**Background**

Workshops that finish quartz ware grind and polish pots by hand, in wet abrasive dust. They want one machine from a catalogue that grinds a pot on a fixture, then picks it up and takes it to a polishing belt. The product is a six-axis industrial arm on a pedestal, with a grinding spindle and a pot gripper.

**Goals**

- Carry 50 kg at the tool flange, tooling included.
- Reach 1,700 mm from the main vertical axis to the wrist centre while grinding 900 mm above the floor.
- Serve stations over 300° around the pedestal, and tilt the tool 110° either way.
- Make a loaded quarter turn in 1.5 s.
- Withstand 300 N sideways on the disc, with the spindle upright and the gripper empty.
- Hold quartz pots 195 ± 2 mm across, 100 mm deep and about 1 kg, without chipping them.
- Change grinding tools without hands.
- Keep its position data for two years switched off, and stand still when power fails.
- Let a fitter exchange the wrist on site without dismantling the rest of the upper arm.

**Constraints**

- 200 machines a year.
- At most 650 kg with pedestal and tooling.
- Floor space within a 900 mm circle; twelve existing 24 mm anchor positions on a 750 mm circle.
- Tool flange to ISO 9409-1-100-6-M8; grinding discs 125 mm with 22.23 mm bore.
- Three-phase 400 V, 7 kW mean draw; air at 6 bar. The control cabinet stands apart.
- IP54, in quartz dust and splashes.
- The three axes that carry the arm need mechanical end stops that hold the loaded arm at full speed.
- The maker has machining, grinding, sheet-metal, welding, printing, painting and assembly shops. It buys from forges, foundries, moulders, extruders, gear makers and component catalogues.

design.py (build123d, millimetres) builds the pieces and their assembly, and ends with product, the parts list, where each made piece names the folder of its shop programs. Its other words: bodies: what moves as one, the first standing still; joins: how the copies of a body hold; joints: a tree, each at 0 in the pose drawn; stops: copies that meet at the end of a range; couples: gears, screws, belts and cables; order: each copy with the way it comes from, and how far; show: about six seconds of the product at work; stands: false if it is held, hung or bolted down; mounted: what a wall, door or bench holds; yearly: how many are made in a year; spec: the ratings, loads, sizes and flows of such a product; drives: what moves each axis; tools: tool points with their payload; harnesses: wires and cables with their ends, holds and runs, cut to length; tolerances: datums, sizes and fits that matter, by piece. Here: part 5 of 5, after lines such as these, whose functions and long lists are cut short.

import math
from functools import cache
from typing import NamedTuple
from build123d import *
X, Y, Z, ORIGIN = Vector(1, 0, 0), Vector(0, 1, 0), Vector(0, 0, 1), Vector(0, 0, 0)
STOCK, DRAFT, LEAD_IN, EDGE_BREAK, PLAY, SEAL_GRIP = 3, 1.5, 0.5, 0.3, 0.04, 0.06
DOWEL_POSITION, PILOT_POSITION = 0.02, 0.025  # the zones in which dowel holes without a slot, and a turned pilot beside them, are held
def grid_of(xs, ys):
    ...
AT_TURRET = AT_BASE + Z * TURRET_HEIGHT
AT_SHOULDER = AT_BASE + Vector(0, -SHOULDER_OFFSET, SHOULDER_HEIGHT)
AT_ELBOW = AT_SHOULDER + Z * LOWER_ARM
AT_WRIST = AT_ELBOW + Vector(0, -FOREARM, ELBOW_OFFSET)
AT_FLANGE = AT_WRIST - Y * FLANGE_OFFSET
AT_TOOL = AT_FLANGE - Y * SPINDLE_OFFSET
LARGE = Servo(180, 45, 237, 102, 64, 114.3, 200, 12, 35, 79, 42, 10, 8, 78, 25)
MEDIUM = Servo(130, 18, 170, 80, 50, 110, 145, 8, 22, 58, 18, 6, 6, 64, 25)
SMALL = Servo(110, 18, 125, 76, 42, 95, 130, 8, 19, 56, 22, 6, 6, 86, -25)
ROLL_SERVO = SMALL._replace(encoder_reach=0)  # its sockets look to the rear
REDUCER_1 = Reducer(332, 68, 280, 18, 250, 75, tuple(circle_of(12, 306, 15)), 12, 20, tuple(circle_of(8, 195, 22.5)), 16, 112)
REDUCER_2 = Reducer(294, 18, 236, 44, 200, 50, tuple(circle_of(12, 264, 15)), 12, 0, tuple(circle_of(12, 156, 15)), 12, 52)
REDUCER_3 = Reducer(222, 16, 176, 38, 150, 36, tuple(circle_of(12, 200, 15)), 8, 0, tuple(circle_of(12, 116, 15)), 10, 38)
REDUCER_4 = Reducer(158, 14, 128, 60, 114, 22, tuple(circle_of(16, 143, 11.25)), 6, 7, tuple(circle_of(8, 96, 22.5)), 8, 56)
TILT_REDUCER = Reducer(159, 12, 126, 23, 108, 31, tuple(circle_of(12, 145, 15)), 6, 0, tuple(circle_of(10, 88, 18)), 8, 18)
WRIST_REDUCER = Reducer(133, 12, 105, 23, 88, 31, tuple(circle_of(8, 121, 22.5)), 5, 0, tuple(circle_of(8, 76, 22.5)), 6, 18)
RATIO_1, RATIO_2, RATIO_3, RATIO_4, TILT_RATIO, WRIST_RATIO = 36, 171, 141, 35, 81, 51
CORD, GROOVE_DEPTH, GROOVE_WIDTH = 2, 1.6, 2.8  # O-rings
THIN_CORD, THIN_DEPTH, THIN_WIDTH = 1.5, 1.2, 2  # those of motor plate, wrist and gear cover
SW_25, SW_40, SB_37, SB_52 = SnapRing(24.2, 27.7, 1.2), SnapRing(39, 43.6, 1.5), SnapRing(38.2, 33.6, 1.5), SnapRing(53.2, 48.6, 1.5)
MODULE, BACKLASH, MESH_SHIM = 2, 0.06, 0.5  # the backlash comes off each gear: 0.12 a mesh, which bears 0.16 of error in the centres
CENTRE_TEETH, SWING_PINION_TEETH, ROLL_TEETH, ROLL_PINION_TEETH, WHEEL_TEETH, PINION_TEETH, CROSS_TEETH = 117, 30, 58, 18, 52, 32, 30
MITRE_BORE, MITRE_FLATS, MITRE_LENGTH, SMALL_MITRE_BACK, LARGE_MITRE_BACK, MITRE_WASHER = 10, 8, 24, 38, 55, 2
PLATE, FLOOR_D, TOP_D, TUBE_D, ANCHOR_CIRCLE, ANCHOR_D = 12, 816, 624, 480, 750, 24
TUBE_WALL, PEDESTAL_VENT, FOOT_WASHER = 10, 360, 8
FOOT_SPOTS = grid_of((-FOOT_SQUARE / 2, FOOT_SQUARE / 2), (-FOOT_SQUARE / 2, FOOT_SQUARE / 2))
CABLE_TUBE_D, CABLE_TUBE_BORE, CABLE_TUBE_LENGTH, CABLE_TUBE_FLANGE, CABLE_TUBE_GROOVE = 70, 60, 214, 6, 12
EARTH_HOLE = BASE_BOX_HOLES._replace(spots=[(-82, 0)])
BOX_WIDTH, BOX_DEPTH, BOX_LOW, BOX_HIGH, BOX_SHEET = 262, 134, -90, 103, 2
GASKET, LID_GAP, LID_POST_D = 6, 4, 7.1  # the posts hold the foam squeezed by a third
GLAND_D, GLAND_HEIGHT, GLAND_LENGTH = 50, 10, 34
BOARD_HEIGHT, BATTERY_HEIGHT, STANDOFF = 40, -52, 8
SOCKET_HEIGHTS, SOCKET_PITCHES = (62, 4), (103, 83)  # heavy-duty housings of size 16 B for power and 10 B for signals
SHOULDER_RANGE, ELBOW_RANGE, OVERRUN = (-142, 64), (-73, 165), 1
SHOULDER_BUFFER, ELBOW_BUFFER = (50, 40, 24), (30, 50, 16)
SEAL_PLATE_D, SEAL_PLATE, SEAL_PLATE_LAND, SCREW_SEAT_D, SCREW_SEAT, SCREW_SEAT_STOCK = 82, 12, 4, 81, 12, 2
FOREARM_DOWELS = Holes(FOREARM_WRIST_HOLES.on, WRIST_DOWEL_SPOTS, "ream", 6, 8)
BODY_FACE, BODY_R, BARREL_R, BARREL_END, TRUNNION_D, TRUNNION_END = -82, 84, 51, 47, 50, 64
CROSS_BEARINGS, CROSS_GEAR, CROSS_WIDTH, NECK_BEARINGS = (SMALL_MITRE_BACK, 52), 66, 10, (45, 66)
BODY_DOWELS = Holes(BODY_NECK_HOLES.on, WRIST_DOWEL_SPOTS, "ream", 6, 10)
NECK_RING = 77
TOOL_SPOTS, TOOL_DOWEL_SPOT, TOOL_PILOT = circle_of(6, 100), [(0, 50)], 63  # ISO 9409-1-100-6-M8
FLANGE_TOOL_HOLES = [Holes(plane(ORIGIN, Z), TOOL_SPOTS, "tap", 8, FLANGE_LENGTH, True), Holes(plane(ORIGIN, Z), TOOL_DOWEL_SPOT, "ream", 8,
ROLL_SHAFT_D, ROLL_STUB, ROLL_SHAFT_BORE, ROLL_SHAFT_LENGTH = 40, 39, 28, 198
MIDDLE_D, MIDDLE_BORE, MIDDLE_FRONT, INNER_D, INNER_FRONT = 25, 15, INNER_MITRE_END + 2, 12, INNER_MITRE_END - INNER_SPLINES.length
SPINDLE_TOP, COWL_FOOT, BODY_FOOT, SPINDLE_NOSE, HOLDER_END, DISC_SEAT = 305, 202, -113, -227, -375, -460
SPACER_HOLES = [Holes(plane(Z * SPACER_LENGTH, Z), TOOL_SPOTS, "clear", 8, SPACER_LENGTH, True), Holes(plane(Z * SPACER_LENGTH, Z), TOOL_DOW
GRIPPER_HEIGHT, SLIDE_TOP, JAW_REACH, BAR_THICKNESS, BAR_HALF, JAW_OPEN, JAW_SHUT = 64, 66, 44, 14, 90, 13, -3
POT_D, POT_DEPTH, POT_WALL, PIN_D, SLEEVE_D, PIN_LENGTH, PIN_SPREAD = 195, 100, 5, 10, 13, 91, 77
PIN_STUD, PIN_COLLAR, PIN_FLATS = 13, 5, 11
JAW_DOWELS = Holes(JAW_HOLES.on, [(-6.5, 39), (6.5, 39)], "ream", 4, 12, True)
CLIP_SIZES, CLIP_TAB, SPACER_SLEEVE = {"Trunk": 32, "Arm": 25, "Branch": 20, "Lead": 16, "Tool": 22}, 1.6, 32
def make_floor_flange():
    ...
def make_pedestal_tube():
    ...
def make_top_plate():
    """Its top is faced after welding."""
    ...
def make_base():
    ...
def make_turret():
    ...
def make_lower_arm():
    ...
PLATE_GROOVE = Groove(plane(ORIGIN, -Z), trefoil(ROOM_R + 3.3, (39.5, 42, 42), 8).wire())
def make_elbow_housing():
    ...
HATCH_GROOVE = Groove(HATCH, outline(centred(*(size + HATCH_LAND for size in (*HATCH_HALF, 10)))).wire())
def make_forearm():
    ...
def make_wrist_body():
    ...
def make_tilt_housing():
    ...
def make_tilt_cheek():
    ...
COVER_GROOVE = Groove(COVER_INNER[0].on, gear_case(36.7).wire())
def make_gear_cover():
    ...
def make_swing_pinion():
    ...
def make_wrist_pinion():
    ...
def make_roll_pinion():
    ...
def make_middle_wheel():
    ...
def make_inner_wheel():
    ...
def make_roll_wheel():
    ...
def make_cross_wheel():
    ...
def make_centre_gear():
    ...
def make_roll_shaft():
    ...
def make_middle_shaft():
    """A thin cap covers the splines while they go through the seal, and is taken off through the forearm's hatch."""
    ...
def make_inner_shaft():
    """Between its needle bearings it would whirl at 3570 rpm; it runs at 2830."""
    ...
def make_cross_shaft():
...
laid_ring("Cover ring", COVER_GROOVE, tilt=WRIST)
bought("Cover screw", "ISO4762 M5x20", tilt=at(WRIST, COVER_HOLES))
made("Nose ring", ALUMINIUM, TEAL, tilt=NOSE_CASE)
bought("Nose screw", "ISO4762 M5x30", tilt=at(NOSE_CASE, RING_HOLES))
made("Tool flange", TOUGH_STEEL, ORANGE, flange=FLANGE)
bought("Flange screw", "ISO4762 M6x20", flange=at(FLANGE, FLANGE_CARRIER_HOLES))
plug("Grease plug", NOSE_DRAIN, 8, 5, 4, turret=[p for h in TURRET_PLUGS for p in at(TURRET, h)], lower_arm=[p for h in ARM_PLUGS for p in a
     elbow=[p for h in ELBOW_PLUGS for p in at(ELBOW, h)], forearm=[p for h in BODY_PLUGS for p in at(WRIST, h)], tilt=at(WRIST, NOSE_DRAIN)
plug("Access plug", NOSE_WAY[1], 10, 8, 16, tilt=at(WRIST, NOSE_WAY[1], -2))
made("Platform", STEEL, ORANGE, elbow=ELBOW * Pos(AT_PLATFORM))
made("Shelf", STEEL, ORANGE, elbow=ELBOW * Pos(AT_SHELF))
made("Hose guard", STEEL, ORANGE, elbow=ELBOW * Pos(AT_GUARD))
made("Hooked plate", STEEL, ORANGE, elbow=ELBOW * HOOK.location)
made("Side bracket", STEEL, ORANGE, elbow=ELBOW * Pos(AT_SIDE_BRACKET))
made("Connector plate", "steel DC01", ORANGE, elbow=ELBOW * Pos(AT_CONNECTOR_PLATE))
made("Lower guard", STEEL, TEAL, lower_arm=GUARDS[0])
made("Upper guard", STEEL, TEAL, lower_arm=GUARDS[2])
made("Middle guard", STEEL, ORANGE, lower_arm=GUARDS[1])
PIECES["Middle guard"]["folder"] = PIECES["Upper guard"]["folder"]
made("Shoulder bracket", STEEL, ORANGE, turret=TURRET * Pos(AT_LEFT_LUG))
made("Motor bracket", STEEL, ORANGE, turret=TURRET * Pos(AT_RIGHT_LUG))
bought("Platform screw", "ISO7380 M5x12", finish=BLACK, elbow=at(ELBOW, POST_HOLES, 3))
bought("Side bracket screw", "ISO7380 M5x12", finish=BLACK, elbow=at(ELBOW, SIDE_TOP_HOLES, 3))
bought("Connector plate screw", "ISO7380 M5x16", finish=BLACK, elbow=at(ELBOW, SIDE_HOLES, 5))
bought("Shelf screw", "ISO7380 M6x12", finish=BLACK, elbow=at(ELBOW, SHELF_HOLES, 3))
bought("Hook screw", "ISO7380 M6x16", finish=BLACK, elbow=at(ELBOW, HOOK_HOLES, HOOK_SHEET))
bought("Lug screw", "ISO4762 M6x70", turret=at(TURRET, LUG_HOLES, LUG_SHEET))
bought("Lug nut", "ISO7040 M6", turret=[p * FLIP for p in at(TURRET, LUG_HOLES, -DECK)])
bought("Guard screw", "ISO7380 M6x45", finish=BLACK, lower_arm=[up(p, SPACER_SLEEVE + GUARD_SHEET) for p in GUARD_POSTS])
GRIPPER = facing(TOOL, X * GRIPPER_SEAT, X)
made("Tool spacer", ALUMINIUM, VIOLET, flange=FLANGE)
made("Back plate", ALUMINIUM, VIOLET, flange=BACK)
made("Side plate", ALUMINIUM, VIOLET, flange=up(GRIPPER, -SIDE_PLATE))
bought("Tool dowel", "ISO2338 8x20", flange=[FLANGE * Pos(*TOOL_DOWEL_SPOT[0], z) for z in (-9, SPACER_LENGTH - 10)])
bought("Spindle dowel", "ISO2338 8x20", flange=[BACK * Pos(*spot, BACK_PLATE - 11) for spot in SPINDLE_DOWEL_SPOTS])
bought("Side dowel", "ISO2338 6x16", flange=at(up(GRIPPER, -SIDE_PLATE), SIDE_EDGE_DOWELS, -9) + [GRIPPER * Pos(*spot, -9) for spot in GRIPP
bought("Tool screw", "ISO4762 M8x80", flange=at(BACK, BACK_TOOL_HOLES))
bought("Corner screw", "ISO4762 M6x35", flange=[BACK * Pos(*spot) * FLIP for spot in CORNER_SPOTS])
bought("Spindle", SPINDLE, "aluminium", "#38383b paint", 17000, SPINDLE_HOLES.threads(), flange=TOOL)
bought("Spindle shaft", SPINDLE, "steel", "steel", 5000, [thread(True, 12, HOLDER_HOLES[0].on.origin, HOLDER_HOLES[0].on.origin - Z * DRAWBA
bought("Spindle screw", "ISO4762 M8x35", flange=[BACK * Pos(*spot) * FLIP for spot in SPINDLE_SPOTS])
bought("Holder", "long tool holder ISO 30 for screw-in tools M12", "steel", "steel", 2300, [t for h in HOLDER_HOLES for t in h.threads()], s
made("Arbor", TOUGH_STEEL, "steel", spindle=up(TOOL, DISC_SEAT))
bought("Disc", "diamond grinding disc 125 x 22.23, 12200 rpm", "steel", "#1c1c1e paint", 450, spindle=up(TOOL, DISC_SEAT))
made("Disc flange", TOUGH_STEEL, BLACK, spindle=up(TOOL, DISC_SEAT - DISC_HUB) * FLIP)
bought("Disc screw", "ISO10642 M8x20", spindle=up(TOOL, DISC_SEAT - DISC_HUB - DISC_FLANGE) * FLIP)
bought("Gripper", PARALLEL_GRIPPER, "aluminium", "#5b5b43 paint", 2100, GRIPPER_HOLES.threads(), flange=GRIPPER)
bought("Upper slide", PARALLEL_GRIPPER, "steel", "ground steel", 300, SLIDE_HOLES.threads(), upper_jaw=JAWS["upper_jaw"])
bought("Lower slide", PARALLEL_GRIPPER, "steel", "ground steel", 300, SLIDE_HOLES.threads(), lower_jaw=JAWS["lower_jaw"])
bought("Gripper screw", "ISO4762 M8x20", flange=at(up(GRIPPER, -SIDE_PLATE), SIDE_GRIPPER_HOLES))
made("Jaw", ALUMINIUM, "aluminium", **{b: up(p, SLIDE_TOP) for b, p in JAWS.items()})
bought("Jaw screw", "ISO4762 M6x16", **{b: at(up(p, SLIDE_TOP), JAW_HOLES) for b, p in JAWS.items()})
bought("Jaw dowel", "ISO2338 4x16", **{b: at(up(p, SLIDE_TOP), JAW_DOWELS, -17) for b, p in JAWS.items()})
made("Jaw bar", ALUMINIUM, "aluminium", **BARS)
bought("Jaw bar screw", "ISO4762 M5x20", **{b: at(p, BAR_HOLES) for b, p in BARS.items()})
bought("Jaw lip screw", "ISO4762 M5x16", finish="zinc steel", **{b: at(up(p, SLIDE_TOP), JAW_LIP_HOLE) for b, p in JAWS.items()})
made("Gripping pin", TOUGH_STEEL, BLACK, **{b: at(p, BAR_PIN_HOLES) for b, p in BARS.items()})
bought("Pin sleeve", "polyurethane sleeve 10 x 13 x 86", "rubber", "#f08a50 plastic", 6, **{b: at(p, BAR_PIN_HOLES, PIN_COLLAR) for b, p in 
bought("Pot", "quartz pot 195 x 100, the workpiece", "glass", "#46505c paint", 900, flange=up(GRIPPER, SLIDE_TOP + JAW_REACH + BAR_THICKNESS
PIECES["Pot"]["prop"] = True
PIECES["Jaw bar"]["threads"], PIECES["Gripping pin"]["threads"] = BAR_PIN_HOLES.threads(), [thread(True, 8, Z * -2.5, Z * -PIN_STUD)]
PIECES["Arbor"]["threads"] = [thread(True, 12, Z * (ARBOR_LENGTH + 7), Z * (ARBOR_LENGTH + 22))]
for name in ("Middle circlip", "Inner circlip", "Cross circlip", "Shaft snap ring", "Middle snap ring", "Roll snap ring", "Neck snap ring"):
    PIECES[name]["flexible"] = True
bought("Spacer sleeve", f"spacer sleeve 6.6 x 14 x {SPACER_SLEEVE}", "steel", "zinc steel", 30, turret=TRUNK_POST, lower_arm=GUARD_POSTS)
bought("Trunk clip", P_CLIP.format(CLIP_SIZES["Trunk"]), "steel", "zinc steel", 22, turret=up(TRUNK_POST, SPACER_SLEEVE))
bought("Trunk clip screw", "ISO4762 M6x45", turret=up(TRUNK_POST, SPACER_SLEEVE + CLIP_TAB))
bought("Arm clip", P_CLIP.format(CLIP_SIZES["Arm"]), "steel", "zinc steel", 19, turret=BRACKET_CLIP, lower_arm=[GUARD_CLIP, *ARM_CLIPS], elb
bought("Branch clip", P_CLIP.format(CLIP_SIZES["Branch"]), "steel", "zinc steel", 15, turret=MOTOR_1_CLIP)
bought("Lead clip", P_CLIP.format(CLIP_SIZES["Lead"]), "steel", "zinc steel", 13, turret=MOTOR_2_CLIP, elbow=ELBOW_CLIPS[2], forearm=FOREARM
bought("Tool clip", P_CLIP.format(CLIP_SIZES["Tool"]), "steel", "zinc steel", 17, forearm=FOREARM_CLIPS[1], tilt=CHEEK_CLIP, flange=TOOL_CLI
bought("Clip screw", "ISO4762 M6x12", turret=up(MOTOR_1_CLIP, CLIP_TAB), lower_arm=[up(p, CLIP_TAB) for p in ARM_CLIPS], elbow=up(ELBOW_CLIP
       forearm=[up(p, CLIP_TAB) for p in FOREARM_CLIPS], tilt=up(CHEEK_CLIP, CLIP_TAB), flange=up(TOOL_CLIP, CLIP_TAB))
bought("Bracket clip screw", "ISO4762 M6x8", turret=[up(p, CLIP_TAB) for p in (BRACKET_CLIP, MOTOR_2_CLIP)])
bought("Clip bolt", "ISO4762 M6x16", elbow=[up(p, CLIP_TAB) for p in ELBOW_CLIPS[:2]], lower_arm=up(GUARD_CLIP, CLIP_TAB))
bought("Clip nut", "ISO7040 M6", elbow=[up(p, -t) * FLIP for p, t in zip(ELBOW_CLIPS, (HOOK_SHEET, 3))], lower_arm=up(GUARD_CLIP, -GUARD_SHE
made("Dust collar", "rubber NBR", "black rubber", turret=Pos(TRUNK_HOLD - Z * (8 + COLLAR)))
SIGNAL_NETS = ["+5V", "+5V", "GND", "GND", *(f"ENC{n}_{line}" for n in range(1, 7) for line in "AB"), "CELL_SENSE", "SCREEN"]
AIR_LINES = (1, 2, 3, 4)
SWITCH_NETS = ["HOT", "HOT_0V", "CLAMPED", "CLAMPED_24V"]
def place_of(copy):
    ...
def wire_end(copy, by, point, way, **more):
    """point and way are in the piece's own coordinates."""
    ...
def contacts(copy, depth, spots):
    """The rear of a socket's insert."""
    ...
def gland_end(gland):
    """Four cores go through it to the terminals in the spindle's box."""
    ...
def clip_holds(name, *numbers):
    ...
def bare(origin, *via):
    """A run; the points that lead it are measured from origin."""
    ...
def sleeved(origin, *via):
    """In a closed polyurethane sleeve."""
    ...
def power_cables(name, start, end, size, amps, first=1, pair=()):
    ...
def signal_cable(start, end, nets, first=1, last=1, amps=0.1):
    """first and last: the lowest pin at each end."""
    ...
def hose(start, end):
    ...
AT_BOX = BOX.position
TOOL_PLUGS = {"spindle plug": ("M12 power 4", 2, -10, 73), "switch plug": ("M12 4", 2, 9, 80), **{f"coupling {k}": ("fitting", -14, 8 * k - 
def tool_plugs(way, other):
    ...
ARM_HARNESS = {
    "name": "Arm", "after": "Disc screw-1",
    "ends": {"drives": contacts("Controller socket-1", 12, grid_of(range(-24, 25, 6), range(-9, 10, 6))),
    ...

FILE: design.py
# Axes 5 and 6 have a loop each. The way from clip to clip by the rim of the disc is 875 mm at the least, so that neither loop can reach it
TOOL_HARNESS = {
    "name": "Tool", "after": "Disc screw-1",
    "ends": {**tool_plugs(-Y, "Arm"), **{name: gland_end(gland) for name, gland in zip(("spindle", "switches"), SPINDLE_GLANDS)},
             **{f"port {k}": wire_end("Spindle-1", "fitting", SPINDLE_PORTS[k - 3], Z) for k in (3, 4)},
             **{f"port {k}": wire_end("Gripper-1", "fitting", GRIPPER_PORTS[k - 1], X) for k in (1, 2)}},
    "holds": {**clip_holds("Tool", 1, 2, 3), "front": {"at": AT_TOOL + Vector(-90, -20, 180), "along": Vector(1, -2, 1)}},
    "runs": [*([name, length, "tool 1"] for name, (*_, length) in TOOL_PLUGS.items()),
             {"via": bare(AT_WRIST, "tool 1", 430, (-150, 100, -25), (-200, 10, 0), "tool 2", 750, (-230, -195, 50), (-300, -215, 200), (-170, -235, 220), "tool 3"), "cover": "conduit 16"},
             sleeved(AT_TOOL, "tool 3", 190, (-98, 20, 100), "front"), ["front", 135, "spindle"], bare(AT_TOOL, "front", 220, (-10, -112, 200), "switches"),
             ["front", 140, "port 3"], ["front", 160, "port 4"],
             *(bare(AT_TOOL, "tool 3", 420, (-92, 62, 85), (-20, 90, 104 + 6 * k), (60, 100, 100 + 6 * k), (115, 120, 30 + 10 * k), f"port {k}") for k in (1, 2))],
    "cables": [*power_cables("SPINDLE", "spindle plug", "spindle", 1.5, 9), signal_cable("switch plug", "switches", SWITCH_NETS), *(hose(f"coupling {k}", f"port {k}") for k in AIR_LINES)]}
BOX_HARNESSES = [
    {"name": "Signals", "after": "Air union nut-1",
     "ends": {"socket": contacts("Signal socket-1", 12, grid_of(range(-24, 2, 5), range(-5, 6, 5))), "board": {"board": "Junction board-1", "ref": "J7"}},
     "runs": [["socket", 250, AT_BOX + Vector(0, 105, 45), "board"]],
     "cables": [signal_cable("socket", "board", SIGNAL_NETS[k:k + 6], k + 1, k + 1, 0.3) for k in range(0, len(SIGNAL_NETS), 6)]},
    {"name": "Earth", "after": "Disc screw-1",
     "ends": {"socket": contacts("Controller socket-1", 12, [(36, 0)]),
              "screw": wire_end("Box tray-1", "ring M6", (EARTH_HOLE.spots[0][0], BOX_SHEET, 0), Z, row=Y)},
     "runs": [["socket", 85, "screw"]], "wires": [["PE", "socket.1", "screw.1", "4 mm2 green-yellow"]]},
    {"name": "Cell", "after": "Air union nut-1",
     "ends": {"cell": wire_end("Battery-1", "lead", (-27, 8, 14), Z, row=Z, pitch=3), "board": {"board": "Junction board-1", "ref": "J8"}},
     "runs": [["cell", 90, "board"]], "wires": [["CELL", "cell.1", "board.1", "AWG24 red", 0.01], ["GND", "cell.2", "board.2", "AWG24 black", 0.01]]}]


def copies(name, shape):
    return [place * shape for place in PLACES[name]]


if __name__ == "__main__":
    assembly = Compound(children=[
        *copies("Floor flange", make_floor_flange()),  # Floor flange
        *copies("Pedestal tube", make_pedestal_tube()),  # Pedestal tube
        *copies("Top plate", make_top_plate()),  # Top plate
        *copies("Base", make_base()),  # Base
        *copies("Foot dowel", make_dowel(12, 24)),  # Foot dowel
        *copies("Foot washer", make_ring(21, 44, FOOT_WASHER)),  # Foot washer
        *copies("Foot bolt", make_hexagon_bolt(20, 45)),  # Foot bolt
        *copies("Swing stop", make_swing_stop()),  # Swing stop
        *copies("Swing stop screw", make_shoulder_screw()),  # Swing stop screw
        *copies("Stop anchor", make_stop_anchor()),  # Stop anchor
        *copies("Crush tube", make_crush_tube()),  # Crush tube
        *copies("Stop pin", make_stop_pin()),  # Stop pin
        *copies("Base floor", make_base_floor()),  # Base floor
        *copies("Floor screw", make_button_screw(5, 10)),  # Floor screw
        *copies("Drain plug", make_plug(14, 10, 7)),  # Drain plug
        *copies("Cable tube", make_cable_tube()),  # Cable tube
        *copies("Cable tube ring", make_o_ring(CABLE_TUBE_D - 3.5)),  # Cable tube ring
        *copies("Cable tube screw", make_screw(6, 16)),  # Cable tube screw
        *copies("Tube bush", make_tube_bush()),  # Tube bush
        *copies("Box tray", make_box_tray()),  # Box tray
        *copies("Box hood", make_box_hood()),  # Box hood
        *copies("Box lid", make_box_lid()),  # Box lid
        *copies("Lid gasket", make_lid_gasket()),  # Lid gasket
        *copies("Trunk gland", make_gland()),  # Trunk gland
        *copies("Trunk gland nut", make_nut(GLAND_D, 57, 5)),  # Trunk gland nut
        *copies("Earth screw", make_screw(6, 12)),  # Earth screw
        *copies("Lid post", make_ring(5, LID_POST_D, LID_GAP + BOX_SHEET)),  # Lid post
        *copies("Box screw", make_screw(6, 12)),  # Box screw
        *copies("Clinch nut", make_clinch_nut()),  # Clinch nut
        *copies("Lid screw", make_button_screw(5, 8)),  # Lid screw
        *copies("Standoff", make_ring(3, 4.2, STANDOFF)),  # Standoff
        *copies("Junction board", make_junction_board()),  # Junction board
        *copies("Battery", make_battery()),  # Battery
        *copies("Board screw", make_button_screw(3, 6)),  # Board screw
        *copies("Controller socket", make_heavy_socket(SOCKET_PITCHES[0])),  # Controller socket
        *copies("Signal socket", make_heavy_socket(SOCKET_PITCHES[1])),  # Signal socket
        *copies("Power gasket", make_socket_gasket(SOCKET_PITCHES[0])),  # Power gasket
        *copies("Signal gasket", make_socket_gasket(SOCKET_PITCHES[1])),  # Signal gasket
        *copies("Socket screw", make_screw(4, 12)),  # Socket screw
        *copies("Spindle inlet", make_power_inlet()),  # Spindle inlet
        *copies("Spindle inlet nut", make_nut(25, 32, 4.5)),  # Spindle inlet nut
        *copies("Round socket", make_panel_socket()),  # Round socket
        *copies("Round socket nut", make_nut(25, 32, 4.5)),  # Round socket nut
        *copies("Air union", make_air_union()),  # Air union
        *copies("Air union nut", make_nut(12, 17, 4)),  # Air union nut
        *copies("Turret", make_turret()),  # Turret
        *copies("Swing case", make_case(REDUCER_1)),  # Swing case
        *copies("Swing carrier", make_carrier(REDUCER_1)),  # Swing carrier
        *copies("Swing case ring", make_o_ring(case_ring(REDUCER_1))),  # Swing case ring
        *copies("Swing carrier ring", make_o_ring(carrier_ring(REDUCER_1))),  # Swing carrier ring
        *copies("Swing input", make_swing_input()),  # Swing input
        *copies("Swing case screw", make_screw(12, 70)),  # Swing case screw
        *copies("Swing carrier screw", make_screw(16, 45)),  # Swing carrier screw
        *copies("Centre gear", make_centre_gear()),  # Centre gear
        *copies("Centre gear screw", make_screw(6, 30)),  # Centre gear screw
        *copies("Centre bearing outer ring", make_thin_ring(80, 100, 10, True)),  # Centre bearing outer ring
        *copies("Centre bearing inner ring", make_thin_ring(80, 100, 10, False)),  # Centre bearing inner ring
        *copies("Centre bearing balls", make_caged_balls(80, 100, 10, 33)),  # Centre bearing balls
        *copies("Tube seal", make_lip_seal(CABLE_TUBE_D, 90, 10)),  # Tube seal
        *copies("Swing pinion", make_swing_pinion()),  # Swing pinion
        *copies("Swing pinion washer", make_ring(9, 44, 4)),  # Swing pinion washer
        *copies("Swing pinion screw", make_screw(8, 20)),  # Swing pinion screw
        *copies("Large motor", make_servo(LARGE)),  # Large motor
        *copies("Large rotor", make_rotor(LARGE)),  # Large rotor
        *copies("Large motor ring", make_o_ring(motor_ring(LARGE))),  # Large motor ring
        *copies("Large motor screw", make_screw(12, 60)),  # Large motor screw
        *copies("Shoulder case", make_case(REDUCER_2)),  # Shoulder case
        *copies("Shoulder carrier", make_carrier(REDUCER_2)),  # Shoulder carrier
        *copies("Shoulder case ring", make_o_ring(case_ring(REDUCER_2))),  # Shoulder case ring
        *copies("Shoulder carrier ring", make_o_ring(carrier_ring(REDUCER_2))),  # Shoulder carrier ring
        *copies("Shoulder input", make_input_gear(REDUCER_2, LARGE, SHOULDER_GAP)),  # Shoulder input
        *copies("Shoulder input screw", make_screw(8, 35)),  # Shoulder input screw
        *copies("Shoulder case screw", make_screw(12, 40)),  # Shoulder case screw
        *copies("Lower arm", make_lower_arm()),  # Lower arm
        *copies("Shoulder washer", make_ring(13, 24, 2.5)),  # Shoulder washer
        *copies("Shoulder carrier screw", make_screw(12, 45)),  # Shoulder carrier screw
        *copies("Stop buffer", make_buffer(SHOULDER_BUFFER, 8)),  # Stop buffer
        *copies("Elbow housing", make_elbow_housing()),  # Elbow housing
        *copies("Medium motor", make_servo(MEDIUM)),  # Medium motor
        *copies("Medium rotor", make_rotor(MEDIUM)),  # Medium rotor
        *copies("Medium motor ring", make_o_ring(motor_ring(MEDIUM))),  # Medium motor ring
        *copies("Medium motor screw", make_screw(8, 35)),  # Medium motor screw
        *copies("Elbow case", make_case(REDUCER_3)),  # Elbow case
        *copies("Elbow carrier", make_carrier(REDUCER_3)),  # Elbow carrier
        *copies("Elbow case ring", make_o_ring(case_ring(REDUCER_3))),  # Elbow case ring
        *copies("Elbow carrier ring", make_o_ring(carrier_ring(REDUCER_3))),  # Elbow carrier ring
        *copies("Elbow input", make_input_gear(REDUCER_3, MEDIUM, ELBOW_GAP)),  # Elbow input
        *copies("Elbow input screw", make_screw(6, 30)),  # Elbow input screw
        *copies("Elbow case screw", make_screw(8, 30)),  # Elbow case screw
        *copies("Elbow washer", make_ring(10.5, 20, 2)),  # Elbow washer
        *copies("Elbow carrier screw", make_screw(10, 45)),  # Elbow carrier screw
        *copies("Elbow buffer", make_elbow_buffer()),  # Elbow buffer
        *copies("Elbow buffer screw", make_button_screw(8, 16)),  # Elbow buffer screw
        *copies("Motor plate", make_motor_plate()),  # Motor plate
        *copies("Motor plate ring", make_laid_ring(PLATE_GROOVE)),  # Motor plate ring
        *copies("Motor plate screw", make_screw(6, 20)),  # Motor plate screw
        *copies("Dowel", make_dowel(6, 16)),  # Dowel
        *copies("Roll motor", make_servo(ROLL_SERVO)),  # Roll motor
        *copies("Roll rotor", make_rotor(ROLL_SERVO)),  # Roll rotor
        *copies("Roll motor ring", make_o_ring(motor_ring(ROLL_SERVO))),  # Roll motor ring
        *copies("Small motor", make_servo(SMALL)),  # Small motor
        *copies("Small rotor", make_rotor(SMALL)),  # Small rotor
        *copies("Small motor ring", make_o_ring(motor_ring(SMALL))),  # Small motor ring
        *copies("Small motor screw", make_screw(8, 30)),  # Small motor screw
        *copies("Roll pinion", make_roll_pinion()),  # Roll pinion
        *copies("Wrist pinion", make_wrist_pinion()),  # Wrist pinion
        *copies("Pinion washer", make_ring(6.6, 28, 3)),  # Pinion washer
        *copies("Roll pinion screw", make_screw(6, 35)),  # Roll pinion screw
        *copies("Wrist pinion screw", make_screw(6, 16)),  # Wrist pinion screw
        *copies("Roll case", make_case(REDUCER_4)),  # Roll case
        *copies("Roll carrier", make_carrier(REDUCER_4)),  # Roll carrier
        *copies("Roll case ring", make_o_ring(case_ring(REDUCER_4))),  # Roll case ring
        *copies("Roll carrier ring", make_o_ring(carrier_ring(REDUCER_4))),  # Roll carrier ring
        *copies("Roll input", make_roll_input()),  # Roll input
        *copies("Roll case screw", make_screw(6, 20)),  # Roll case screw
        *copies("Forearm screw", make_screw(8, 100)),  # Forearm screw
        *copies("Forearm", make_forearm()),  # Forearm
        *copies("Hatch cover", make_hatch_cover()),  # Hatch cover
        *copies("Hatch ring", make_laid_ring(HATCH_GROOVE)),  # Hatch ring
        *copies("Hatch screw", make_button_screw(4, 10)),  # Hatch screw
        *copies("Seal plate", make_seal_plate()),  # Seal plate
        *copies("Seal plate ring", make_o_ring(SEAL_PLATE_D - 2 * CORD)),  # Seal plate ring
        *copies("Middle seal", make_lip_seal(MIDDLE_D, 35, 7)),  # Middle seal
        *copies("Roll shaft", make_roll_shaft()),  # Roll shaft
        *copies("Middle shaft", make_middle_shaft()),  # Middle shaft
        *copies("Inner shaft", make_inner_shaft()),  # Inner shaft
        *copies("Roll wheel", make_roll_wheel()),  # Roll wheel
        *copies("Roll wheel key", make_key(6, 12)),  # Roll wheel key
        *copies("Middle wheel", make_middle_wheel()),  # Middle wheel
        *copies("Inner wheel", make_inner_wheel()),  # Inner wheel
        *copies("Long key", make_key(6, 25)),  # Long key
        *copies("Middle wheel key", make_key(4, 14)),  # Middle wheel key
        *copies("Inner wheel key", make_key(4, 14)),  # Inner wheel key
        *copies("Middle circlip", make_circlip(23.9, 30, 1.2)),  # Middle circlip
        *copies("Inner circlip", make_circlip(11.5, 15.5, 1)),  # Inner circlip
        *copies("Middle shim", make_ring(25.1, 28.6, 6)),  # Middle shim
        *copies("Inner shim", make_ring(12.1, 16, 2)),  # Inner shim
        *copies("Shaft bearing outer ring", make_outer_ring(40, 52, 7)),  # Shaft bearing outer ring
        *copies("Shaft bearing inner ring", make_inner_ring(40, 52, 7)),  # Shaft bearing inner ring
        *copies("Shaft snap ring", make_snap_ring(SW_40)),  # Shaft snap ring
        *copies("Keeper screw", make_flanged_screw()),  # Keeper screw
        *copies("Middle bearing outer ring", make_outer_ring(25, 37, 7)),  # Middle bearing outer ring
        *copies("Middle bearing inner ring", make_inner_ring(25, 37, 7)),  # Middle bearing inner ring
        *copies("Middle snap ring", make_snap_ring(SW_25)),  # Middle snap ring
        *copies("Roll snap ring", make_snap_ring(SB_37)),  # Roll snap ring
        *copies("Needle cup", make_needle_cup()),  # Needle cup
        *copies("Needle cage", make_needles()),  # Needle cage
        *copies("Pilot bearing outer ring", make_outer_ring(12, 24, 6)),  # Pilot bearing outer ring
        *copies("Pilot bearing inner ring", make_inner_ring(12, 24, 6)),  # Pilot bearing inner ring
        *copies("Wrist body", make_wrist_body()),  # Wrist body
        *copies("Neck ring", make_o_ring(NECK_RING, THIN_CORD)),  # Neck ring
        *copies("Trunnion sleeve", make_trunnion_sleeve()),  # Trunnion sleeve
        *copies("Wrist washer", make_ring(6.4, 11, 1.6)),  # Wrist washer
        *copies("Wrist screw", make_screw(6, 30)),  # Wrist screw
        *copies("Neck spacer", make_neck_spacer()),  # Neck spacer
        *copies("Neck snap ring", make_snap_ring(SB_52)),  # Neck snap ring
        *copies("Neck seal", make_lip_seal(ROLL_SHAFT_D, 52, 7)),  # Neck seal
        *copies("Neck mitre", make_neck_mitre()),  # Neck mitre
        *copies("Inner mitre", make_inner_mitre()),  # Inner mitre
        *copies("Mitre bearing outer ring", make_outer_ring(20, 32, 7)),  # Mitre bearing outer ring
        *copies("Mitre bearing inner ring", make_inner_ring(20, 32, 7)),  # Mitre bearing inner ring
        *copies("Mitre spacer", make_mitre_spacer()),  # Mitre spacer
        *copies("Mitre seal", make_lip_seal(20, 26, 4)),  # Mitre seal
        *copies("Inner mitre shim", make_ring(20.1, 23.6, MESH_SHIM)),  # Inner mitre shim
        *copies("Mitre shim", make_ring(MITRE_BORE, 16, MESH_SHIM)),  # Mitre shim
        *copies("Tilt mitre", make_tilt_mitre()),  # Tilt mitre
        *copies("Small mitre", make_small_mitre()),  # Small mitre
        *copies("Mitre washer", make_ring(4.3, 12, MITRE_WASHER)),  # Mitre washer
        *copies("Mitre screw", make_screw(4, 12)),  # Mitre screw
        *copies("Tilt case", make_case(TILT_REDUCER)),  # Tilt case
        *copies("Tilt carrier", make_carrier(TILT_REDUCER)),  # Tilt carrier
        *copies("Tilt case ring", make_o_ring(case_ring(TILT_REDUCER))),  # Tilt case ring
        *copies("Tilt input", make_wrist_input()),  # Tilt input
        *copies("Wrist case", make_case(WRIST_REDUCER)),  # Wrist case
        *copies("Wrist carrier", make_carrier(WRIST_REDUCER)),  # Wrist carrier
        *copies("Wrist case ring", make_o_ring(case_ring(WRIST_REDUCER))),  # Wrist case ring
        *copies("Wrist input", make_wrist_input()),  # Wrist input
        *copies("Tilt case screw", make_screw(6, 25)),  # Tilt case screw
        *copies("Tilt housing", make_tilt_housing()),  # Tilt housing
        *copies("Tilt cheek", make_tilt_cheek()),  # Tilt cheek
        *copies("Tilt washer", make_ring(8.4, 16, 1.6)),  # Tilt washer
        *copies("Tilt carrier screw", make_screw(8, 30)),  # Tilt carrier screw
        *copies("Cheek washer", make_ring(10.5, 20, 2)),  # Cheek washer
        *copies("Cheek screw", make_screw(10, 40)),  # Cheek screw
        *copies("Trunnion bearing outer ring", make_thin_ring(TRUNNION_D, 65, 7, True)),  # Trunnion bearing outer ring
        *copies("Trunnion bearing inner ring", make_thin_ring(TRUNNION_D, 65, 7, False)),  # Trunnion bearing inner ring
        *copies("Trunnion bearing balls", make_caged_balls(TRUNNION_D, 65, 7, 28)),  # Trunnion bearing balls
        *copies("Trunnion seal", make_lip_seal(TRUNNION_D, 62, 5)),  # Trunnion seal
        *copies("Cross shaft", make_cross_shaft()),  # Cross shaft
        *copies("Cross wheel", make_cross_wheel()),  # Cross wheel
        *copies("Cross key", make_key(4, 8)),  # Cross key
        *copies("Cross bearing outer ring", make_outer_ring(12, 28, 8)),  # Cross bearing outer ring
        *copies("Cross bearing inner ring", make_inner_ring(12, 28, 8)),  # Cross bearing inner ring
        *copies("Cross spacer", make_cross_spacer()),  # Cross spacer
        *copies("Cross sleeve", make_cross_sleeve()),  # Cross sleeve
        *copies("Cross circlip", make_circlip(24, 29.4, 1.2)),  # Cross circlip
        *copies("Idler", make_idler()),  # Idler
        *copies("Idler bearing outer ring", make_outer_ring(10, 19, 5)),  # Idler bearing outer ring
        *copies("Idler bearing inner ring", make_inner_ring(10, 19, 5)),  # Idler bearing inner ring
        *copies("Idler shim", make_ring(10.1, 12.8, 2)),  # Idler shim
        *copies("Idler axle", make_idler_axle()),  # Idler axle
        *copies("Idler washer", make_ring(4.3, 12, MITRE_WASHER)),  # Idler washer
        *copies("Idler screw", make_screw(4, 12)),  # Idler screw
        *copies("Gear cover", make_gear_cover()),  # Gear cover
        *copies("Cover ring", make_laid_ring(COVER_GROOVE)),  # Cover ring
        *copies("Cover screw", make_screw(5, 20)),  # Cover screw
        *copies("Nose ring", make_nose_ring()),  # Nose ring
        *copies("Nose screw", make_screw(5, 30)),  # Nose screw
        *copies("Tool flange", make_tool_flange()),  # Tool flange
        *copies("Flange screw", make_screw(6, 20)),  # Flange screw
        *copies("Grease plug", make_plug(10, 8, 5)),  # Grease plug
        *copies("Access plug", make_plug(18, 10, 8)),  # Access plug
        *copies("Platform", make_platform()),  # Platform
        *copies("Shelf", make_shelf()),  # Shelf
        *copies("Hose guard", make_hose_guard()),  # Hose guard
        *copies("Hooked plate", make_hooked_plate()),  # Hooked plate
        *copies("Side bracket", make_side_bracket()),  # Side bracket
        *copies("Connector plate", make_connector_plate()),  # Connector plate
        *copies("Lower guard", make_lower_guard()),  # Lower guard
        *copies("Upper guard", make_upper_guard()),  # Upper guard
        *copies("Middle guard", make_upper_guard()),  # Middle guard
        *copies("Shoulder bracket", make_shoulder_bracket()),  # Shoulder bracket
        *copies("Motor bracket", make_motor_bracket()),  # Motor bracket
        *copies("Platform screw", make_button_screw(5, 12)),  # Platform screw
        *copies("Side bracket screw", make_button_screw(5, 12)),  # Side bracket screw
        *copies("Connector plate screw", make_button_screw(5, 16)),  # Connector plate screw
        *copies("Shelf screw", make_button_screw(6, 12)),  # Shelf screw
        *copies("Hook screw", make_button_screw(6, 16)),  # Hook screw
        *copies("Lug screw", make_screw(6, 70)),  # Lug screw
        *copies("Lug nut", make_lock_nut(6, 10, 5.2, 7)),  # Lug nut
        *copies("Guard screw", make_button_screw(6, 45)),  # Guard screw
        *copies("Tool spacer", make_tool_spacer()),  # Tool spacer
        *copies("Back plate", make_back_plate()),  # Back plate
        *copies("Side plate", make_side_plate()),  # Side plate
        *copies("Tool dowel", make_dowel(8, 20)),  # Tool dowel
        *copies("Spindle dowel", make_dowel(8, 20)),  # Spindle dowel
        *copies("Side dowel", make_dowel(6, 16)),  # Side dowel
        *copies("Tool screw", make_screw(8, 80)),  # Tool screw
        *copies("Corner screw", make_screw(6, 35)),  # Corner screw
        *copies("Spindle", make_spindle()),  # Spindle
        *copies("Spindle shaft", make_spindle_shaft()),  # Spindle shaft
        *copies("Spindle screw", make_screw(8, 35)),  # Spindle screw
        *copies("Holder", make_holder()),  # Holder
        *copies("Arbor", make_arbor()),  # Arbor
        *copies("Disc", make_disc()),  # Disc
        *copies("Disc flange", make_disc_flange()),  # Disc flange
        *copies("Disc screw", make_countersunk_screw(8, 20)),  # Disc screw
        *copies("Gripper", make_gripper()),  # Gripper
        *copies("Upper slide", make_slide()),  # Upper slide
        *copies("Lower slide", make_slide()),  # Lower slide
        *copies("Gripper screw", make_screw(8, 20)),  # Gripper screw
        *copies("Jaw", make_jaw()),  # Jaw
        *copies("Jaw screw", make_screw(6, 16)),  # Jaw screw
        *copies("Jaw dowel", make_dowel(4, 16)),  # Jaw dowel
        *copies("Jaw bar", make_jaw_bar()),  # Jaw bar
        *copies("Jaw bar screw", make_screw(5, 20)),  # Jaw bar screw
        *copies("Jaw lip screw", make_screw(5, 16)),  # Jaw lip screw
        *copies("Gripping pin", make_gripping_pin()),  # Gripping pin
        *copies("Pin sleeve", make_ring(PIN_D, SLEEVE_D, PIN_LENGTH - PIN_COLLAR)),  # Pin sleeve
        *copies("Pot", make_pot()),  # Pot
        *copies("Spacer sleeve", make_ring(6.6, 14, SPACER_SLEEVE)),  # Spacer sleeve
        *copies("Trunk clip", make_clip(CLIP_SIZES["Trunk"])),  # Trunk clip
        *copies("Trunk clip screw", make_screw(6, 45)),  # Trunk clip screw
        *copies("Arm clip", make_clip(CLIP_SIZES["Arm"])),  # Arm clip
        *copies("Branch clip", make_clip(CLIP_SIZES["Branch"])),  # Branch clip
        *copies("Lead clip", make_clip(CLIP_SIZES["Lead"])),  # Lead clip
        *copies("Tool clip", make_clip(CLIP_SIZES["Tool"])),  # Tool clip
        *copies("Clip screw", make_screw(6, 12)),  # Clip screw
        *copies("Bracket clip screw", make_screw(6, 8)),  # Bracket clip screw
        *copies("Clip bolt", make_screw(6, 16)),  # Clip bolt
        *copies("Clip nut", make_lock_nut(6, 10, 5.2, 7)),  # Clip nut
        *copies("Dust collar", make_dust_collar()),  # Dust collar
    ])


def each(*names):
    """All copies of these pieces; a name with a number is that copy alone."""
    return [c for name in names for c in ([f"{name}-{k + 1}" for k in range(len(PLACES[name]))] if name in PLACES else [name])]


def of(body, *names):
    return [c for c in each(*names) if c in BODIES[body]]


def rings(name, number=1):
    return [f"{name} {part}-{number}" for part in ("outer ring", "inner ring", "balls") if f"{name} {part}" in PLACES]


def put(way, travel, *steps):
    """Steps from one side, in turn; a list goes in together."""
    return [{"put": each(*([step] if isinstance(step, str) else step)), "from": way, "travel": travel} for step in steps]


def group(name, first, *steps):
    return [{"group": name, "steps": [{"put": each(*first)}, *(s for some in steps for s in some)]}]


def onto(*names):
    """Each of these copies comes along its own axis."""
    return [step for c in each(*names) for step in put(place_of(c).z_dir, 14, c)]


def into_box(way, *names):
    """Each of these copies comes through the opening of the lid, and then onto its wall."""
    return [{"put": [c], "path": [way * 50, Z * (REAR_WALL.position.Z - place_of(c).origin.Z), Y * 160]} for c in each(*names)]


def mitre_screw(k, way, travel):
    """It goes in with its washer on."""
    return group(f"mitre screw {k}", [f"Mitre screw-{k}"], put(-way, 16, f"Mitre washer-{k}")) + put(way, travel, f"@mitre screw {k}")


def cross_bearings(k):
    return put(X, 70, rings("Cross bearing", 2 * k - 1), f"Cross spacer-{k}", f"Cross sleeve-{2 * k - 1}", rings("Cross bearing", 2 * k), f"Cross circlip-{k}")


def cross_shaft(k):
    return group(f"cross shaft {k}", [f"Cross shaft-{k}"], onto(f"Cross key-{k}"), put(-X, 70, f"Cross wheel-{k}", f"Cross sleeve-{2 * k}")) + put(X, 70, f"@cross shaft {k}")


def unit(name):
    return [f"{name} case", f"{name} carrier", f"{name} input"]


def motor(size, number):
    return [f"{size} motor-{number}", f"{size} rotor-{number}"]


def hinge(name, on, moves, point, axis, *limits):
    return {"name": name, "type": "hinge", "on": on, "moves": moves, "at": point, "axis": axis, **({"range": limits} if limits else {})}


def spinning(body, on, place, axis):
    return hinge(body, on, body, place.position, axis)


def couple(follows, drive, ratio, *between, **more):
    return {"follows": follows, "drive": drive, "ratio": ratio, "between": between, **more}


def held_close(dowels, pilot=None):
    """Close positions for dowel holes, and for the pilot at the piece's origin that locates with them."""
    holes = [{"at": place.position, "size": "H7", "position": DOWEL_POSITION} for place in dowels.places(-dowels.depth / 2)]
    return {"features": holes + [{"at": Z * -2, "d": pilot, "position": PILOT_POSITION}] * bool(pilot)}


def drive(joint, size, number, rated, peak, speed, **more):
    return {"joint": joint, "by": motor(size, number), "rated": rated, "peak": peak, "speed": speed, "brake": True, **more}


CORNER_DOWELS, GRIPPER_DOWELS = each("Side dowel")[:2], each("Side dowel")[2:]
PRESSED = {"Centre gear-1": ["Centre bearing inner ring"], "Roll shaft-1": ["Shaft bearing inner ring-1", "Roll wheel"], "Middle shaft-1": ["Middle bearing inner ring", "Needle cup"],
           "Inner shaft-1": ["Pilot bearing inner ring"], "Neck mitre-1": [*of("middle shaft", "Shaft bearing inner ring"), "Mitre seal"],
           "Inner mitre-1": ["Mitre bearing inner ring"], "Trunnion sleeve-1": ["Trunnion bearing inner ring"], "Idler-1": ["Idler bearing outer ring"],
           "Wrist body-1": of("forearm", "Cross bearing outer ring", "Dowel", "Neck seal"), "Tilt housing-1": of("tilt", "Cross bearing outer ring", "Dowel", "Trunnion seal", "Idler axle"),
           "Box tray-1": ["Clinch nut", "Standoff"], "Box hood-1": ["Lid post"], "Top plate-1": ["Foot dowel"], "Cable tube-1": ["Tube bush"], "Turret-1": ["Tube seal", "Stop pin"],
           "Elbow housing-1": of("elbow", "Dowel"), "Seal plate-1": ["Middle seal"], "Tool spacer-1": ["Tool dowel"], "Spindle-1": ["Spindle dowel"], "Side plate-1": CORNER_DOWELS,
           "Gripper-1": GRIPPER_DOWELS, "Cross shaft-1": ["Cross wheel-1"], "Cross shaft-2": ["Cross wheel-2"], "Jaw-1": of("upper jaw", "Jaw dowel"), "Jaw-2": of("lower jaw", "Jaw dowel")}
BONDED = {"Stop anchor-1": ["Crush tube"], "Wrist body-1": ["Trunnion sleeve"], "Neck mitre-1": ["Mitre bearing outer ring"], "Cross shaft-1": ["Small mitre-1"], "Cross shaft-2": ["Small mitre-2"],
          "Wrist input-1": ["Small mitre-3"], "Tilt input-1": ["Tilt mitre"]}  # with retaining compound
# Socket cap screws are of class 12.9. Every screw without a lock nut is set in threadlocker, which also seals the threads that open into a
# grease room (motor plate) or into the box; it is not listed as a join
JOINS = [["Floor flange-1", "Pedestal tube-1", "weld"], ["Top plate-1", "Pedestal tube-1", "weld"], ["Hose guard-1", "Shelf-1", "weld"],  # MAG fillet welds
         ["Box hood-1", "Box tray-1", "weld"],  # TIG, tight all round
         ["Dust collar-1", "Trunk clip-1", "glue"],  # cyanoacrylate, to the clip's rubber cushion
         *([c, host, kind] for kind, seats in (("press", PRESSED), ("glue", BONDED)) for host, names in seats.items() for c in each(*names)),
         *([a, b, "glue"] for a, b in zip(each("Pin sleeve"), each("Gripping pin")))]

COLUMN_STEPS = group(
    "column", unit("Swing"), put(Z, 70, "Centre gear", "Centre gear screw", rings("Centre bearing"), "Swing case ring"),
    group("turret", ["Turret"], put(-Z, 120, "Tube seal", "Stop pin")), put(Z, 130, "@turret"),
    group("stop", ["Stop anchor"], onto("Crush tube"), put(-Y, 40, "Swing stop")),
    group("base", ["Base"], put(Z, 80, "@stop", "Swing stop screw"), onto("Drain plug")), put(-Z, 100, "Swing case screw", "Swing carrier ring", "@base", "Swing carrier screw"),
    group("tube", ["Cable tube"], put(Z, 210, "Cable tube ring"), put(-Z, 20, "Tube bush-1")), put(-Z, 400, "@tube", "Cable tube screw"),
    put(Z, 20, "Tube bush-2"), put(Z, 80, "Shoulder bracket", "Motor bracket", "Lug screw"), onto("Lug nut", *of("turret", "Grease plug", "Stop buffer")))
BOX_STEPS = group(
    "box", ["Box tray"], onto("Clinch nut"), put(X, 12, "Standoff"), group("hood", ["Box hood"], put(-Y, 12, "Lid post")), put(Y, 140, "@hood"),
    into_box(-X, "Junction board", "Battery", "Board screw"), onto("Trunk gland", "Trunk gland nut"),
    put(-X, 30, "Power gasket", "Signal gasket", "Controller socket", "Signal socket", "Socket screw", "Spindle inlet", "Air union"), into_box(X, "Spindle inlet nut", "Air union nut"))

NOSE_STEPS = group(
    "nose", ["Tilt housing"], put(X, 70, "Idler axle", "Trunnion seal"), cross_bearings(2), [{"put": ["Small mitre-2"], "path": [X * -12, Y * -90]}], cross_shaft(2),
    mitre_screw(2, -X, 120), onto("Access plug", *of("tilt", "Grease plug", "Dowel")),
    group("flange drive", unit("Wrist"), put(Y, 60, "Wrist case ring", "Mitre shim-1", "Small mitre-3"), mitre_screw(3, Y, 60)),
    put(-Y, 70, "@flange drive", "Nose ring", "Nose screw", "Tool flange", "Flange screw"))
NECK_STEPS = group(
    "neck gears", ["Neck mitre"], put(-Y, 40, "Mitre seal"),
    group("inner gear", ["Inner mitre"], put(Y, 40, "Inner mitre shim", rings("Mitre bearing", 1), "Mitre spacer", rings("Mitre bearing", 2))), put(-Y, 45, "@inner gear"))
WRIST_STEPS = group(
    "wrist", ["Wrist body"], put(X, 20, "Trunnion sleeve"), onto(*of("forearm", "Dowel", "Grease plug"), "Neck ring"), cross_bearings(1),
    NECK_STEPS, [{"put": ["@neck gears"], "path": [Y * -51, X * -130]}],
    put(Y, 60, rings("Shaft bearing", 2), "Neck spacer", rings("Shaft bearing", 3), "Shaft snap ring-2", "Neck snap ring", "Neck seal"),
    NOSE_STEPS, [{"put": ["@nose"], "path": [X * 22, Y * -140]}], put(X, 70, rings("Trunnion bearing")),
    [{"put": ["Small mitre-1"], "path": [Y * -4.9, X * -2.2, Y * -12, X * -130]}], cross_shaft(1), mitre_screw(1, -X, 130),
    group("tilt drive", unit("Tilt"), put(X, 60, "Tilt case ring", "Mitre shim-2", "Tilt mitre"), mitre_screw(4, X, 60)),
    put(-X, 70, "@tilt drive", "Tilt case screw", "Tilt cheek", "Tilt washer", "Tilt carrier screw", "Cheek washer", "Cheek screw"),
    group("idler", ["Idler"], put(-X, 15, rings("Idler bearing", 1)), put(X, 40, "Idler shim", rings("Idler bearing", 2))),
    put(X, 45, "@idler", "Idler washer", "Idler screw", "Cover ring", "Gear cover", "Cover screw"), put(Y, 500, "Forearm", "Wrist washer", "Wrist screw"),
    group("seal plate", ["Seal plate"], put(Y, 20, "Seal plate ring", "Middle seal")), put(Y, 30, "@seal plate"))
UPPER_ARM_STEPS = group(
    "upper arm", ["Elbow housing"], onto(*of("elbow", "Grease plug")), put(-X, 90, "Elbow case ring", unit("Elbow"), "Elbow case screw"),
    put(X, 70, "Medium motor ring", motor("Medium", 1), "Medium motor screw"), put(-X, 90, "Elbow input screw", "Elbow carrier ring"),
    put(-Y, 60, "Roll case ring", unit("Roll"), "Roll case screw", "Roll carrier ring"), WRIST_STEPS, put(-Y, 320, "@wrist"), put(Y, 320, "Forearm screw"),
    group("roll shaft", ["Roll shaft"], put(-Y, 180, rings("Shaft bearing"), "Shaft snap ring-1"), onto("Long key", "Roll wheel key"), put(Y, 20, "Roll wheel")),
    put(Y, 270, "@roll shaft", "Keeper screw"),
    group("middle shaft", ["Middle shaft"], put(-Y, 70, ["Needle cup-1", "Needle cage-1"]),
          put(Y, 70, ["Needle cup-2", "Needle cage-2"], "Middle snap ring", rings("Middle bearing"), "Middle shim")),
    put(Y, 800, "@middle shaft"), put(Y, 70, "Roll snap ring"), onto("Middle wheel key"), put(Y, 70, "Middle wheel", "Middle circlip"),
    group("inner shaft", ["Inner shaft"], put(Y, 50, "Inner circlip"), onto("Inner wheel key"), put(Y, 50, "Inner wheel", "Inner shim", rings("Pilot bearing"))),
    put(Y, 830, "@inner shaft"), onto("Hatch ring", "Hatch cover", "Hatch screw"),
    put(Y, 50, of("elbow", "Dowel"), "Motor plate ring", "Motor plate", "Motor plate screw", "Roll motor ring", "Small motor ring"),
    *(group(f"motor {k + 3}", motor(*which), put(-Y, 60, pinion, f"Pinion washer-{k}", screw))
      + put(Y, 190, f"@motor {k + 3}", each("Small motor screw")[4 * k - 4:4 * k])
      for k, which, pinion, screw in zip((1, 2, 3), (("Roll", 1), ("Small", 1), ("Small", 2)), each("Roll pinion", "Wrist pinion"), each("Roll pinion screw", "Wrist pinion screw"))),
    put(-X, 30, "Hooked plate", "Hook screw"), group("shelf", ["Shelf"], put(Z, 20, "Hose guard"), onto("Arm clip-6", "Clip bolt-2", "Clip nut-2")),
    put(Z, 60, "@shelf", "Shelf screw", "Platform", "Platform screw"),
    put(X, 30, "Side bracket", "Side bracket screw", "Connector plate", "Connector plate screw"), put(-Y, 45, "Round socket"), put(Y, 45, "Round socket nut"))
TOOL_STEPS = group(
    "tooling", ["Side plate"], onto(*CORNER_DOWELS), group("gripper", ["Gripper", "Upper slide", "Lower slide"], put(-X, 14, *GRIPPER_DOWELS)),
    put(X, 20, "@gripper"), put(-X, 30, "Gripper screw"),
    put(X, 100, "Jaw", "Jaw dowel", "Jaw screw", "Jaw bar", "Jaw bar screw", "Gripping pin", "Pin sleeve"), onto("Jaw lip screw"),
    put(Y, 40, "Back plate", "Corner screw"))
# Each clip is shut round the harness that lies there; the trunk is coiled by hand from below before the box and the floor go on
CLIP_STEPS = [*onto("Dust collar", *of("turret", "Spacer sleeve")), *({"put": [c], "path": [Y * lift, X * -50, Y * 350]} for c, lift in (("Trunk clip-1", 14), ("Trunk clip screw-1", 50))),
              *onto(*(f"Arm clip-{k}" for k in (1, 3, 4, 5)), "Branch clip", "Lead clip", "Tool clip", "Clip screw", "Bracket clip screw", "Clip bolt-1", "Clip nut-1")]
BUILD = [*COLUMN_STEPS, {"put": ["@column"]},
         *group("motor 1", motor("Large", 1), put(-Z, 90, "Large motor ring-1", "Swing pinion", "Swing pinion washer", "Swing pinion screw")),
         *put(Z, 110, "@motor 1", each("Large motor screw")[:4]), *put(-X, 60, "Shoulder case ring", unit("Shoulder"), "Shoulder case screw"),
         *put(X, 110, "Large motor ring-2", motor("Large", 2), each("Large motor screw")[4:]),
         *put(-X, 140, "Shoulder input screw", "Shoulder carrier ring"), {"put": ["Lower arm-1"], "path": [X * -50, Z * 300]}, *put(-X, 140, "Shoulder washer", "Shoulder carrier screw"),
         *onto(*of("lower arm", "Stop buffer", "Elbow buffer", "Elbow buffer screw", "Grease plug")), *UPPER_ARM_STEPS, *put(X, 90, "@upper arm"), *put(-X, 180, "Elbow washer", "Elbow carrier screw"),
         *put(-Y, 30, "Tool dowel-1", "Tool spacer", "Tool dowel-2"), *TOOL_STEPS, *put(-Y, 100, "@tooling", "Tool screw"),
         *group("spindle", ["Spindle", "Spindle shaft"], put(Y, 14, "Spindle dowel")), *put(-Y, 140, "@spindle"),
         *put(Y, 40, "Spindle screw"), *put(-Z, 60, "Holder", "Arbor", "Disc", "Disc flange", "Disc screw"), *CLIP_STEPS, *BOX_STEPS, *put(Y, 160, "@box", "Box screw"),
         *put(-X, 50, of("lower arm", "Spacer sleeve"), "Lower guard", "Middle guard", "Upper guard", "Guard screw"), *onto("Arm clip-2", "Clip bolt-3", "Clip nut-3"),
         *put(Y, 140, "Earth screw", "Lid gasket", "Box lid", "Lid screw"), *put(-Z, 30, "Base floor", "Floor screw")]
# The arm is built, wired and tried on a stand, and goes onto its pedestal whole
ORDER = [{"put": ["Floor flange-1"]}, *put(Z, 40, "Pedestal tube", "Top plate", "Foot dowel"), {"group": "arm", "steps": BUILD}, *put(Z, 60, "@arm"),
         *({"put": [c], "path": [Z * -60, Vector(spot)]} for c, spot in zip(each("Foot washer", "Foot bolt"), 2 * FOOT_SPOTS)), *put(X, 120, "Pot")]

product = {
    "name": "Six-axis grinding robot with spindle and pot gripper", "yearly": 200, "pieces": PIECES, "bodies": BODIES, "joins": JOINS,
    # The ranges are the controller's limits; axes 1 to 3 have a hard stop just past each end. Without the pot the jaws shut 3 further.
    "joints": [hinge("axis 1", "base", "turret", AT_TURRET, Z, -175, 175), hinge("axis 2", "turret", "lower arm", AT_SHOULDER, -X, *SHOULDER_RANGE),
               hinge("axis 3", "lower arm", "elbow", AT_ELBOW, -X, *ELBOW_RANGE), hinge("axis 4", "elbow", "forearm", ROLL.position, -Y, -178, 178),
               hinge("axis 5", "forearm", "tilt", AT_WRIST, -X, -112, 112), hinge("axis 6", "tilt", "flange", AT_FLANGE, -Y, -360, 360),
               spinning("centre gear", "turret", SWING, Z), spinning("motor 1", "turret", SWING_MOTOR, Z), spinning("motor 2", "turret", SHOULDER_MOTOR, -X),
               spinning("motor 3", "elbow", ELBOW_MOTOR, -X), spinning("roll shaft", "elbow", ROLL_SHAFT, Y), spinning("motor 4", "elbow", ROTOR_4, Y),
               spinning("tilt input", "forearm", TILT_CASE, -X), spinning("middle shaft", "elbow", MIDDLE, Y), spinning("motor 5", "elbow", ROTOR_5, Y),
               spinning("flange input", "tilt", NOSE_CASE, -Y), spinning("front cross shaft", "tilt", up(FRONT_CROSS, CROSS_GEAR), X),
               spinning("idler", "tilt", up(IDLER_AXLE, CROSS_GEAR), X), spinning("rear cross shaft", "forearm", up(REAR_CROSS, CROSS_GEAR), X),
               spinning("inner shaft", "elbow", INNER, Y), spinning("motor 6", "elbow", ROTOR_6, Y), spinning("spindle", "flange", TOOL, Z),
               *({"name": body, "type": "slide", "on": "flange", "moves": body, "at": up(GRIPPER, GRIPPER_HEIGHT).position, "axis": way, "range": [0, JAW_OPEN]}
                 for body, way in (("upper jaw", Z), ("lower jaw", -Z)))],
    "stops": [{"joint": joint, "at": limit, "between": pair} for joint, limit, *pair in (
        ("axis 1", -175, "Stop pin-1", "Swing stop-1"), ("axis 1", 175, "Stop pin-1", "Swing stop-1"), ("axis 2", SHOULDER_RANGE[0], "Stop buffer-1", "Turret-1"),
        ("axis 2", SHOULDER_RANGE[1], "Lower arm-1", "Stop buffer-2"), ("axis 3", ELBOW_RANGE[0], "Elbow housing-1", "Elbow buffer-1"), ("axis 3", ELBOW_RANGE[1], "Elbow housing-1", "Elbow buffer-2"))],
    # The wrist is coupled: the middle and the inner shaft also turn with axis 4, and the rear cross shaft with axis 5, and the controller
    # runs motors 5 and 6 along. Each couple gives only its main term
    "couples": [couple("centre gear", "axis 1", -RATIO_1, "Swing input-1", "Swing carrier-1", unit=True),
                couple("motor 1", "centre gear", -CENTRE_TEETH / SWING_PINION_TEETH, "Swing pinion-1", "Centre gear-1"),
                couple("motor 2", "axis 2", RATIO_2, "Shoulder input-1", "Shoulder carrier-1", unit=True),
                couple("motor 3", "axis 3", -RATIO_3, "Elbow input-1", "Elbow carrier-1", unit=True),
                couple("roll shaft", "axis 4", RATIO_4, "Roll input-1", "Roll carrier-1", unit=True),
                couple("motor 4", "roll shaft", -ROLL_TEETH / ROLL_PINION_TEETH, "Roll pinion-1", "Roll wheel-1"),
                couple("tilt input", "axis 5", TILT_RATIO, "Tilt input-1", "Tilt carrier-1", unit=True),
                couple("middle shaft", "tilt input", -1, "Neck mitre-1", "Tilt mitre-1"),
                couple("motor 5", "middle shaft", -WHEEL_TEETH / PINION_TEETH, "Wrist pinion-1", "Middle wheel-1"),
                couple("flange input", "axis 6", WRIST_RATIO, "Wrist input-1", "Wrist carrier-1", unit=True),
                couple("front cross shaft", "flange input", -1, "Small mitre-2", "Small mitre-3"),
                couple("idler", "front cross shaft", -1, "Idler-1", "Cross wheel-2"), couple("rear cross shaft", "idler", -1, "Cross wheel-1", "Idler-1"),
                couple("inner shaft", "rear cross shaft", -1, "Inner mitre-1", "Small mitre-1"),
                couple("motor 6", "inner shaft", -WHEEL_TEETH / PINION_TEETH, "Wrist pinion-2", "Inner wheel-1"),
                couple("lower jaw", "upper jaw", 1, "Lower slide-1", "Upper slide-1", unit=True)],
    # Rated: the motor's torque x the ratio x 0.85 (0.7 to 0.8 in the wrist), or the reducer's rating if that is less. Peak: the amplifier's limit.
    # Speed is the top of a fast move; above its rated speed a motor gives its rated power, so the two don't come together without end.
    "drives": [drive("axis 1", "Large", 1, 1960, 4900, 165), drive("axis 2", "Large", 2, 2760, 5600, 150), drive("axis 3", "Medium", 1, 1130, 2500, 146),
               drive("axis 4", "Roll", 1, 360, 800, 300), drive("axis 5", "Small", 1, 390, 800, 225, **{"with": "axis 4"}),
               drive("axis 6", "Small", 2, 230, 560, 333, **{"with": "axis 5"}),
               {"joint": "spindle", "by": ["Spindle-1", "Spindle shaft-1"], "rated": 7, "peak": 9, "speed": 72000},
               {"joint": "upper jaw", "by": ["Gripper-1", "Upper slide-1"], "rated": 600, "peak": 600, "speed": 100}],
    "tools": [{"on": "Gripper-1", "at": up(PLACES["Pot"][0], POT_DEPTH / 2).position, "payload_kg": 17}],
    "tolerances": {"Forearm": held_close(FOREARM_DOWELS), "Wrist body": held_close(BODY_DOWELS), "Jaw": held_close(JAW_DOWELS),
                   "Tool flange": held_close(FLANGE_TOOL_HOLES[1], TOOL_PILOT), "Tool spacer": held_close(SPACER_HOLES[1], TOOL_PILOT - PLAY)},
    "harnesses": [ARM_HARNESS, TOOL_HARNESS, *BOX_HARNESSES],
    "order": ORDER,
    "show": [{"move": {"axis 1": 40, "axis 2": -32, "axis 3": -8, "axis 5": 40}, "seconds": 1.2},
             {"move": {"axis 1": 25, "spindle": -3600}, "seconds": 1.4, "steady": True},
             {"move": {"axis 1": -20, "axis 2": 5, "axis 3": 15, "axis 4": 70, "axis 5": -45}, "seconds": 1},
             {"move": {"axis 1": -60, "axis 2": -40, "axis 3": -10, "axis 4": 0, "axis 5": 50, "axis 6": -90}, "seconds": 1.2},
             {"move": {"upper jaw": JAW_OPEN}, "seconds": 0.3}, {"move": {"upper jaw": 0}, "seconds": 0.3},
             {"move": {"axis 1": 0, "axis 2": 0, "axis 3": 0, "axis 5": 0, "axis 6": 0}, "seconds": 1.2}],
    "stands": False, "mounted": ["Floor flange-1"],
    "spec": {"grams": 565000, "volts": 400, "watts": 7000, "ip": 54,  # the mass is an estimate: arm 412 kg, pedestal 120 kg, tooling 33 kg
             "mates": [["Floor flange-1", f"PCD {ANCHOR_CIRCLE}"], ["Tool flange-1", "PCD 100"]],
             "loads": [{"on": "Disc-1", "newtons": 300, "way": way, "at": AT_TOOL + Z * DISC_SEAT} for way in (X, Y)]},  # grinding
}
